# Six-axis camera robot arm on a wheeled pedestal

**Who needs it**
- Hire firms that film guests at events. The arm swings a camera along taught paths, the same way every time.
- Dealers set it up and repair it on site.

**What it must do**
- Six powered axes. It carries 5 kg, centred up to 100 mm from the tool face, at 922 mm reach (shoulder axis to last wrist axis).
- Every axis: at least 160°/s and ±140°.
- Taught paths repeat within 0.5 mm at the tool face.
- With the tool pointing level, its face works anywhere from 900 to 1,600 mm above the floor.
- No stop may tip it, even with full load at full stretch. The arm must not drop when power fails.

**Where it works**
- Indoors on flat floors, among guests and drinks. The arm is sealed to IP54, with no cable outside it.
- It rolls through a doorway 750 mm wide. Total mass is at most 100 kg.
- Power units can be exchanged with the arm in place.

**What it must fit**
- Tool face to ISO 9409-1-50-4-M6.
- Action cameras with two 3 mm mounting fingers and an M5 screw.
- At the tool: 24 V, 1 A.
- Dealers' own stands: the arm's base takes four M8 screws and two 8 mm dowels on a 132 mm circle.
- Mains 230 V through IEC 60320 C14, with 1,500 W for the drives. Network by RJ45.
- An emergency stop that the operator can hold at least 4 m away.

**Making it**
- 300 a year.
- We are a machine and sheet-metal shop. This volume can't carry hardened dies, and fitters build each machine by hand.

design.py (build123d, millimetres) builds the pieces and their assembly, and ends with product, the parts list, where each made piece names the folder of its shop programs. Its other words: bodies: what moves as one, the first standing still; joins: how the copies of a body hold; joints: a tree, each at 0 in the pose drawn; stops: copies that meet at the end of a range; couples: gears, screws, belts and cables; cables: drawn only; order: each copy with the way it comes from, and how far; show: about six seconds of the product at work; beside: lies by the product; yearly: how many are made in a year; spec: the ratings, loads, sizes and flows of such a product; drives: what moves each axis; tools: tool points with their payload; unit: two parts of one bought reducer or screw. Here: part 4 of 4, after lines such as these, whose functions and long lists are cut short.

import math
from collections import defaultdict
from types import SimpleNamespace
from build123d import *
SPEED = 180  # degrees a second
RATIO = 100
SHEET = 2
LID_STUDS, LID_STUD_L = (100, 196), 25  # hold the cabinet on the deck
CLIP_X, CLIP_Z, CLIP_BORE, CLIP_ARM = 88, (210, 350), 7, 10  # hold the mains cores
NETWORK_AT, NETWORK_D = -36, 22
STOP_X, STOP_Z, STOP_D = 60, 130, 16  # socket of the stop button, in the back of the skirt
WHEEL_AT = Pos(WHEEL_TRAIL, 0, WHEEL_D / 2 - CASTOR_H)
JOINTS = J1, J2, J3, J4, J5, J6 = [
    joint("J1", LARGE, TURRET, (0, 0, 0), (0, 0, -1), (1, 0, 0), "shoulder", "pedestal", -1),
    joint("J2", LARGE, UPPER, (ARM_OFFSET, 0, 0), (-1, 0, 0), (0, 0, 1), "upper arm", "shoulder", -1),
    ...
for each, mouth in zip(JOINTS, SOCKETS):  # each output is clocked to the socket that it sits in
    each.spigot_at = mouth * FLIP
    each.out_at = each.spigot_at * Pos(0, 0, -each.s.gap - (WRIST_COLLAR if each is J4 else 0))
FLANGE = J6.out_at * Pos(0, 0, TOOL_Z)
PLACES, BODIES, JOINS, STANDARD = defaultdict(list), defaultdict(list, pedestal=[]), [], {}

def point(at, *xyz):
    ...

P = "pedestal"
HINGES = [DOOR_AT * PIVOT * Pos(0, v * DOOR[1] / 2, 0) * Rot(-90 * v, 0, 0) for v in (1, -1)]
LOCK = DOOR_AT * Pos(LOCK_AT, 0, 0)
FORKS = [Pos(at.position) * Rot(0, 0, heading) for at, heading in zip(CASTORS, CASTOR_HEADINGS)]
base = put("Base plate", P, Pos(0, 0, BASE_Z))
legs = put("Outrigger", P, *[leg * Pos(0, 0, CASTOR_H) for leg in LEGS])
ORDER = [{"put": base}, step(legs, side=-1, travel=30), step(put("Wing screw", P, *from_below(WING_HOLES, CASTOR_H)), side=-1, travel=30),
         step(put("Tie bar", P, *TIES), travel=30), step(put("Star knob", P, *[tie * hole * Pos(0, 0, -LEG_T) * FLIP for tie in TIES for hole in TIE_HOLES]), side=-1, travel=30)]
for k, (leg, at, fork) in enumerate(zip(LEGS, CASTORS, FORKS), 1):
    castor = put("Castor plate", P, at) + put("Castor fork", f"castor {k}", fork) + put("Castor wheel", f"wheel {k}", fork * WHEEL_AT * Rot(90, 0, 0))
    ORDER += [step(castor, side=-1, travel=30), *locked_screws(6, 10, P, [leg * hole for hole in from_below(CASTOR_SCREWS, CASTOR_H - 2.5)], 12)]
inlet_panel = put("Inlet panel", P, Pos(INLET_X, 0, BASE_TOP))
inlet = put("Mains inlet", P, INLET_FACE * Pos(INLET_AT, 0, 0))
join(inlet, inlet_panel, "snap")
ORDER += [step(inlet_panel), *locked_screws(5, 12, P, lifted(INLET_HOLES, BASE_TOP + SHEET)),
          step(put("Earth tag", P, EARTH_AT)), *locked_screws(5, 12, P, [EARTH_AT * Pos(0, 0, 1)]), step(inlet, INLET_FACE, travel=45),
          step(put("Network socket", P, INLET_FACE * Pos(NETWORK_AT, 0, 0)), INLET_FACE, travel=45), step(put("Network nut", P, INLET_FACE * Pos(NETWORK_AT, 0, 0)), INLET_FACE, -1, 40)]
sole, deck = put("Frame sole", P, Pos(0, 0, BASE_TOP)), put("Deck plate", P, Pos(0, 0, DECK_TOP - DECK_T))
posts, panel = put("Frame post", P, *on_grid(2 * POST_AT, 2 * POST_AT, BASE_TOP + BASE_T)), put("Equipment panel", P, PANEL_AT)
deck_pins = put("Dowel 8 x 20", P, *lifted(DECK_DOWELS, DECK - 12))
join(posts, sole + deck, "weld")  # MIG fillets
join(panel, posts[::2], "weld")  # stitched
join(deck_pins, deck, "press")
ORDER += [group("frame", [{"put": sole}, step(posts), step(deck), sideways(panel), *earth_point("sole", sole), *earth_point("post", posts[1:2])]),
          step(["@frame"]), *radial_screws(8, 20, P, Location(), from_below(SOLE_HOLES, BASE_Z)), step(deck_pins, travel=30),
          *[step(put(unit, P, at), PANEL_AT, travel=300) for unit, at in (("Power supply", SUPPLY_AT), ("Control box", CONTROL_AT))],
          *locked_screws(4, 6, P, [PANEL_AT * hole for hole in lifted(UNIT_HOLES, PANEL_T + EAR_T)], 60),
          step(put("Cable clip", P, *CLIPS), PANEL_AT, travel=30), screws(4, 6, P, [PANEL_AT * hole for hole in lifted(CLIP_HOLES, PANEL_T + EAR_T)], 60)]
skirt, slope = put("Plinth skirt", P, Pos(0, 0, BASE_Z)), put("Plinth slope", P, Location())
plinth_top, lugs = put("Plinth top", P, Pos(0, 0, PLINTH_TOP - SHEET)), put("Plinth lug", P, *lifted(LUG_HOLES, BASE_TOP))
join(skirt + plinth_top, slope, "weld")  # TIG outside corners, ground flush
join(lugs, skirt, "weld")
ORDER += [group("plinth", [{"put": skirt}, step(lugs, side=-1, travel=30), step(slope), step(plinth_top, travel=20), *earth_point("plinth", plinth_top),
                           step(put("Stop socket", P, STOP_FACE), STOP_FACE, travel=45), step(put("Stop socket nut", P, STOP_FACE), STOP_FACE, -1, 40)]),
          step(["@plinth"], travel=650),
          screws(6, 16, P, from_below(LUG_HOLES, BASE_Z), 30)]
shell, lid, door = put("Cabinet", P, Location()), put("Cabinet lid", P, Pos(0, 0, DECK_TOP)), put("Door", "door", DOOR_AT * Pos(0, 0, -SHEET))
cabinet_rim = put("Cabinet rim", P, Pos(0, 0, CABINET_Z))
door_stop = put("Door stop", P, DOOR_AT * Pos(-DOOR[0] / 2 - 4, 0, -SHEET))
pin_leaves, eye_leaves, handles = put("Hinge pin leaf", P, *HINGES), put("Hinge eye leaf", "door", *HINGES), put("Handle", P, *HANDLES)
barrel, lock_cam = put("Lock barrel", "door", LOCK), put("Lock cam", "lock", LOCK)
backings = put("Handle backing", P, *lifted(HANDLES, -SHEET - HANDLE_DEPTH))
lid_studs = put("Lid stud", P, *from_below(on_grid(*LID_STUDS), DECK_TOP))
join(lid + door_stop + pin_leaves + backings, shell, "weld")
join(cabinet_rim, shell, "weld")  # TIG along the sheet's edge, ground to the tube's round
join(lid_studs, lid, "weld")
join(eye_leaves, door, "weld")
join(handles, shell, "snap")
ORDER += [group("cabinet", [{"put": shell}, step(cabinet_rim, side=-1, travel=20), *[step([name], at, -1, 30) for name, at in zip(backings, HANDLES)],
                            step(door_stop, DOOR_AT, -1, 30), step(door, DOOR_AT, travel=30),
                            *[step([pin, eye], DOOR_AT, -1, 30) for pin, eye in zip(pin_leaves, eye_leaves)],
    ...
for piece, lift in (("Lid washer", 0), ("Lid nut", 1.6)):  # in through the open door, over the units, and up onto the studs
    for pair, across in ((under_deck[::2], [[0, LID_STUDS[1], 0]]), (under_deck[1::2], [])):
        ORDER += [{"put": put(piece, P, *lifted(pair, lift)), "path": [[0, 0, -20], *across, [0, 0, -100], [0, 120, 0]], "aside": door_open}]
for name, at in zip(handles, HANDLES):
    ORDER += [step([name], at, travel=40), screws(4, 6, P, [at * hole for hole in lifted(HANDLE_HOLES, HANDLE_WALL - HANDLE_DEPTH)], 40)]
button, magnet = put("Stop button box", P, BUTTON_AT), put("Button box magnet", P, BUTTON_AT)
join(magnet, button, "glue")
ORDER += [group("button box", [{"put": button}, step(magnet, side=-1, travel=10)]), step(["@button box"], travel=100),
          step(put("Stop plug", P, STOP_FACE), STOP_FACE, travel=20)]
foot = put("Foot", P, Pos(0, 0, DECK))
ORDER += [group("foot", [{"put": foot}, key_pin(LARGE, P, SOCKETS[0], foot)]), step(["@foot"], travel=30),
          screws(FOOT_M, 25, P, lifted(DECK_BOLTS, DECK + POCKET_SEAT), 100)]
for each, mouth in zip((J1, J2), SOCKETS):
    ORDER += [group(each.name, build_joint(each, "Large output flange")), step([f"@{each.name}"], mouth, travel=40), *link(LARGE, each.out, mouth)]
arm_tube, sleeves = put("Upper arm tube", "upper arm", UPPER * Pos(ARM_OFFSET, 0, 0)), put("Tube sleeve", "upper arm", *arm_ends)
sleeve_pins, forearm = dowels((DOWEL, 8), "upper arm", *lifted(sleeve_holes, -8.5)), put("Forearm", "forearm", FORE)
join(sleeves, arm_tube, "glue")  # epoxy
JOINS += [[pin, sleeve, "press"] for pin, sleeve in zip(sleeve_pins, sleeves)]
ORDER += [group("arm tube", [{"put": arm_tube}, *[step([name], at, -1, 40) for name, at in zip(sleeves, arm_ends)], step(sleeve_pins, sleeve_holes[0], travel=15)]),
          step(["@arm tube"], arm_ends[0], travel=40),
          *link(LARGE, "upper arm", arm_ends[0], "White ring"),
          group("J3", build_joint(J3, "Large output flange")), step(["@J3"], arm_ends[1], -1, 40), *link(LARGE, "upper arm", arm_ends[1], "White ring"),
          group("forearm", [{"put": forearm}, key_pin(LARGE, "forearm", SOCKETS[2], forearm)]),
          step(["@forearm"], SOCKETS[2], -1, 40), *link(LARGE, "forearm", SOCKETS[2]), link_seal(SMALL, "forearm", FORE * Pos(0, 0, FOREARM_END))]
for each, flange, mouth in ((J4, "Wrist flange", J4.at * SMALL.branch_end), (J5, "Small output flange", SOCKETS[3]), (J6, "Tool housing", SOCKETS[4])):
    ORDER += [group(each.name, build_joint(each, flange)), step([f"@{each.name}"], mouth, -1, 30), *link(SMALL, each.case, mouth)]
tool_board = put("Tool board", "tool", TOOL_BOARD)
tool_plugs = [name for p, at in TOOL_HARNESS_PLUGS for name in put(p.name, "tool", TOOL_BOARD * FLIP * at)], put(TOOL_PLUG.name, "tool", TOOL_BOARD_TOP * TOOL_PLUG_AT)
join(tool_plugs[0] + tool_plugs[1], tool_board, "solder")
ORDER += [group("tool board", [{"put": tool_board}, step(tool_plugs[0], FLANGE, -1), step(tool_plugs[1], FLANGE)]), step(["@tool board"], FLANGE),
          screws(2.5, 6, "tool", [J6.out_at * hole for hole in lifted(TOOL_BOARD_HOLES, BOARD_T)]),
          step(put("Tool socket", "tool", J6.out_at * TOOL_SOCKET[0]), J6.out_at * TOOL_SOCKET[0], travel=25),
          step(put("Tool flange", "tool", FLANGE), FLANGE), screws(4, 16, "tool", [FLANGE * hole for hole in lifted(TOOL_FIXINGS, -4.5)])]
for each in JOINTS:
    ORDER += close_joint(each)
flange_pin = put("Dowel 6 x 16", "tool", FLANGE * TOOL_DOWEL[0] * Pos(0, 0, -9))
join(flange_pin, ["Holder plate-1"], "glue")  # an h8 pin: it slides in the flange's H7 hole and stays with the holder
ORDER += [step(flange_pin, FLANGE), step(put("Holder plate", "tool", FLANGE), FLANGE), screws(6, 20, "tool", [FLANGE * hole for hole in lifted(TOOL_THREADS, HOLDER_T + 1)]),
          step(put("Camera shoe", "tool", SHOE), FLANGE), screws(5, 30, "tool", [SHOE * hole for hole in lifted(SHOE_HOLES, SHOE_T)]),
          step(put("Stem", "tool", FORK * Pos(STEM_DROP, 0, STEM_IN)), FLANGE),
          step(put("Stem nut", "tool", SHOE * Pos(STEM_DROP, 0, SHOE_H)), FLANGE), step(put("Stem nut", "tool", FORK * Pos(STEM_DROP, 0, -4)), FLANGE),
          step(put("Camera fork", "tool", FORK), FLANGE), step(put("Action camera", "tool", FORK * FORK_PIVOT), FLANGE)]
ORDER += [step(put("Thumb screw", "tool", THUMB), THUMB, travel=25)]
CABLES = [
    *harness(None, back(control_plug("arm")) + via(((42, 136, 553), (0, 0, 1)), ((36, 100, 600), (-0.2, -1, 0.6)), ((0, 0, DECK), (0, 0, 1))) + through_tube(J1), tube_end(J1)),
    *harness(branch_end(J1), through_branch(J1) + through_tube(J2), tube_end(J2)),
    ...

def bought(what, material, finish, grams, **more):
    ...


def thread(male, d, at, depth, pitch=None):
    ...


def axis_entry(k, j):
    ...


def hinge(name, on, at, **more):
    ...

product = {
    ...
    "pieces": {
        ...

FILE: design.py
        "Network nut": bought("panel nut M22 x 1.5", "PA6", "black plastic", 2, threads=[thread(False, NETWORK_D, Pos(0, 0, -SHEET), 4, 1.5)]),
        "Stop socket": bought("M12 panel socket, coding A, 5 poles, 60 V 4 A", "brass", "nickel", 21, threads=[thread(True, STOP_D, Location(), 15, 1.5), thread(False, 12, Pos(0, 0, 4), 9, 1)]),
        "Stop plug": bought("M12 cable plug, coding A, 5 poles, 60 V 4 A", "brass and TPU", "black plastic", 16, threads=[thread(True, 12, Pos(0, 0, 4), 7, 1)]),
        "Stop socket nut": bought("panel nut M16 x 1.5", "brass", "nickel", 2.8, threads=[thread(False, STOP_D, Pos(0, 0, -SHEET), 3, 1.5)]),
        "Cable clip": bought(f"P-clip {CLIP_BORE} for an M4 screw", "PA6", "black plastic", 0.6),
        "Earth tag": bought("toothed double earth terminal for an M5 stud", "brass", "tin", 5),
        "Earth stud": bought("weld stud M5 x 10, ISO 13918 PT, steel 4.8, copper plated", "mild steel S235", "copper plated steel", 1.4, threads=[thread(True, 5, Pos(0, 0, 10), 8)]),
        "Earth nut": {"bought": "ISO7040 M5"},
        "Lid stud": bought(f"weld stud M6 x {LID_STUD_L}, ISO 13918 PT, steel 4.8, copper plated", "mild steel S235", "copper plated steel", 5,
                           threads=[thread(True, 6, Pos(0, 0, LID_STUD_L), LID_STUD_L - 2)]),
        "Lid washer": {"bought": "ISO7089 M6"},

        "Lid nut": {"bought": "ISO4032 M6"},
    },
    "bodies": BODIES,
    "joins": JOINS,
    "joints": [
        *[axis_entry(k, j) for k, j in enumerate(JOINTS)],  # each axis has its whole range; the controller keeps the arm off itself, the pedestal and the floor
        *[hinge(j.rotor, j.case, j.at) for j in JOINTS],
        *[hinge(f"castor {k}", P, at, holds_by=[f"Castor plate-{k}", f"Castor fork-{k}"]) for k, at in enumerate(FORKS, 1)],
        *[hinge(f"wheel {k}", f"castor {k}", at * WHEEL_AT * Rot(90, 0, 0), holds_by=[f"Castor fork-{k}", f"Castor wheel-{k}"]) for k, at in enumerate(FORKS, 1)],
        hinge("door", P, HINGES[0], range=[0, 110], after={"lock": 90}, holds_by="hand"),
        hinge("lock", "door", LOCK, range=[0, 90], holds_by=[barrel[0], lock_cam[0]]),
    ],
    "stops": [{"joint": "door", "at": 0, "between": [door[0], door_stop[0]]}],
    # Each motor turns against its output; J3's angle is counted the other way round
    "couples": [{"follows": j.rotor, "drive": j.name, "ratio": RATIO if j is J3 else -RATIO, "between": [j.cam[0], j.cup[0]], "unit": True} for j in JOINTS],
    # Rated: 1.75 N m x 100 x 0.74 on the large joints; on the small ones the gear's continuous limit, which takes half of the motor's rating
    "drives": [{"joint": j.name, "by": [j.stack[0], j.magnets[0]], "rated": j.s.rated, "peak": j.s.peak, "speed": SPEED, "brake": True} for j in JOINTS],
    "tools": [{"on": "Tool flange-1", "at": point(FLANGE), "payload_kg": 5}],  # with its centre up to 100 from the flange; the finger mount is for action cameras
    "beside": button + magnet,
    # Mains, 230 V, 7.9 A at most: fused and switched inlet -> brown and blue cores -> power supply.
    # Earth, green: inlet -> inlet panel and base plate -> frame -> supply; frame -> plinth; frame -> cabinet -> door. Each tag lies on bare metal.
    # 48 V, 34 A: supply -> red and black cores (4 mm2) -> control box. A joint takes power, not its phase current, from the rail:
    # 700 W at peak torque and full speed for a large one, 150 W for a small one. The controller plans moves within 1500 W; 300 W is usual.
    # Motor rail, 48 V: stop relay -> 30 A fuse -> harness, plugged from board to board -> J1, J2, J3: two like pairs of 1.5 mm2, each with a 15 A rail plug of its own
    # -> the 10 A fuse on J3's board -> J4, J5, J6 and the tool board: two pairs of 0.5 mm2, on four poles of 5.5 A. The brake resistor stays on this rail when the relay is open.
    # Release line, 48 V, 1.5 A: its own two contacts of the stop relay -> 3 A fuse -> orange core (0.2 mm2) -> bus plugs -> all brake coils, gate drivers and logic.
    # CAN: control box -> yellow and white cores, twisted -> bus plugs -> seven nodes, each clocked by a 24 MHz crystal; it ends in 120 ohms on the tool board.
    # The harness is seven loose PTFE cores, which twist in the hollow joints. The leads up to J4 are finished and tested on the bench: their plugs, 11.4 across the corners
    # at most, pass the 13 cable guides one after the other, and a dab of neutral silicone locks each Amass plug. A wrist's lead is threaded through its finished joint
    # on the bench, gets its last two housings there and stays with it; on the arm only its 2 mm flat plugs pass, beside the next motor.
    # Motors: the six-transistor bridge of each drive board -> motor plug -> three orange cores; J1 to J3 14 A and 17 A at peak, J4 to J6 2.2 A and 4.5 A.
    # Brakes, 24 V, 0.4 or 0.2 A: a transistor on each drive board, pulsed from the release line -> brake plug -> two blue leads. Without current they hold.
    # Encoders, 3.3 V from each board's converter: the reader of the motor's and the output's ring -> encoder plug.
    # Thermistors, 3.3 V: one under each bridge, and one in each winding -> white twin lead -> thermistor plug, on the wrists the motor plug.
    # Tool, 24 V, 1.5 A: the tool board's converter behind a 2 A fuse, and its inputs and outputs -> tool lead plug -> eight grey cores -> M8 socket.
    # Stop, 24 V, two channels: button box -> 5 m lead -> M12 plug and socket in the back of the plinth -> the control box's relay.
    # The drives ramp down, and after 0.5 s the relay opens motor rail and release line. No motor can feed the release line, so bridges and brakes drop whatever the firmware does.
    # Network: RJ45 socket in the plinth -> grey cable -> control box. The supply's fan is its own.
    "cables": CABLES,
    "order": ORDER,
    "show": [
        {"move": {"J1": -60, "J2": -15, "J3": 20, "J4": -5, "J5": 50, "J6": -15}, "seconds": 1.4},
        {"move": {"J1": 115, "J2": 15, "J3": -20, "J4": 5, "J5": -45, "J6": 20}, "seconds": 2},
        {"move": {"J1": 30, "J2": -45, "J3": -15, "J4": 80, "J5": -25, "J6": 90}, "seconds": 1.4},
        {"move": {"J1": 0, "J2": 0, "J3": 0, "J4": 0, "J5": 0, "J6": 0}, "seconds": 1.4},
    ],
    "spec": {"grams": 97000, "volts": 230, "watts": 1500, "mates": [["Tool flange-1", "PCD 50"], ["Foot-1", "PCD 132"]]},
}
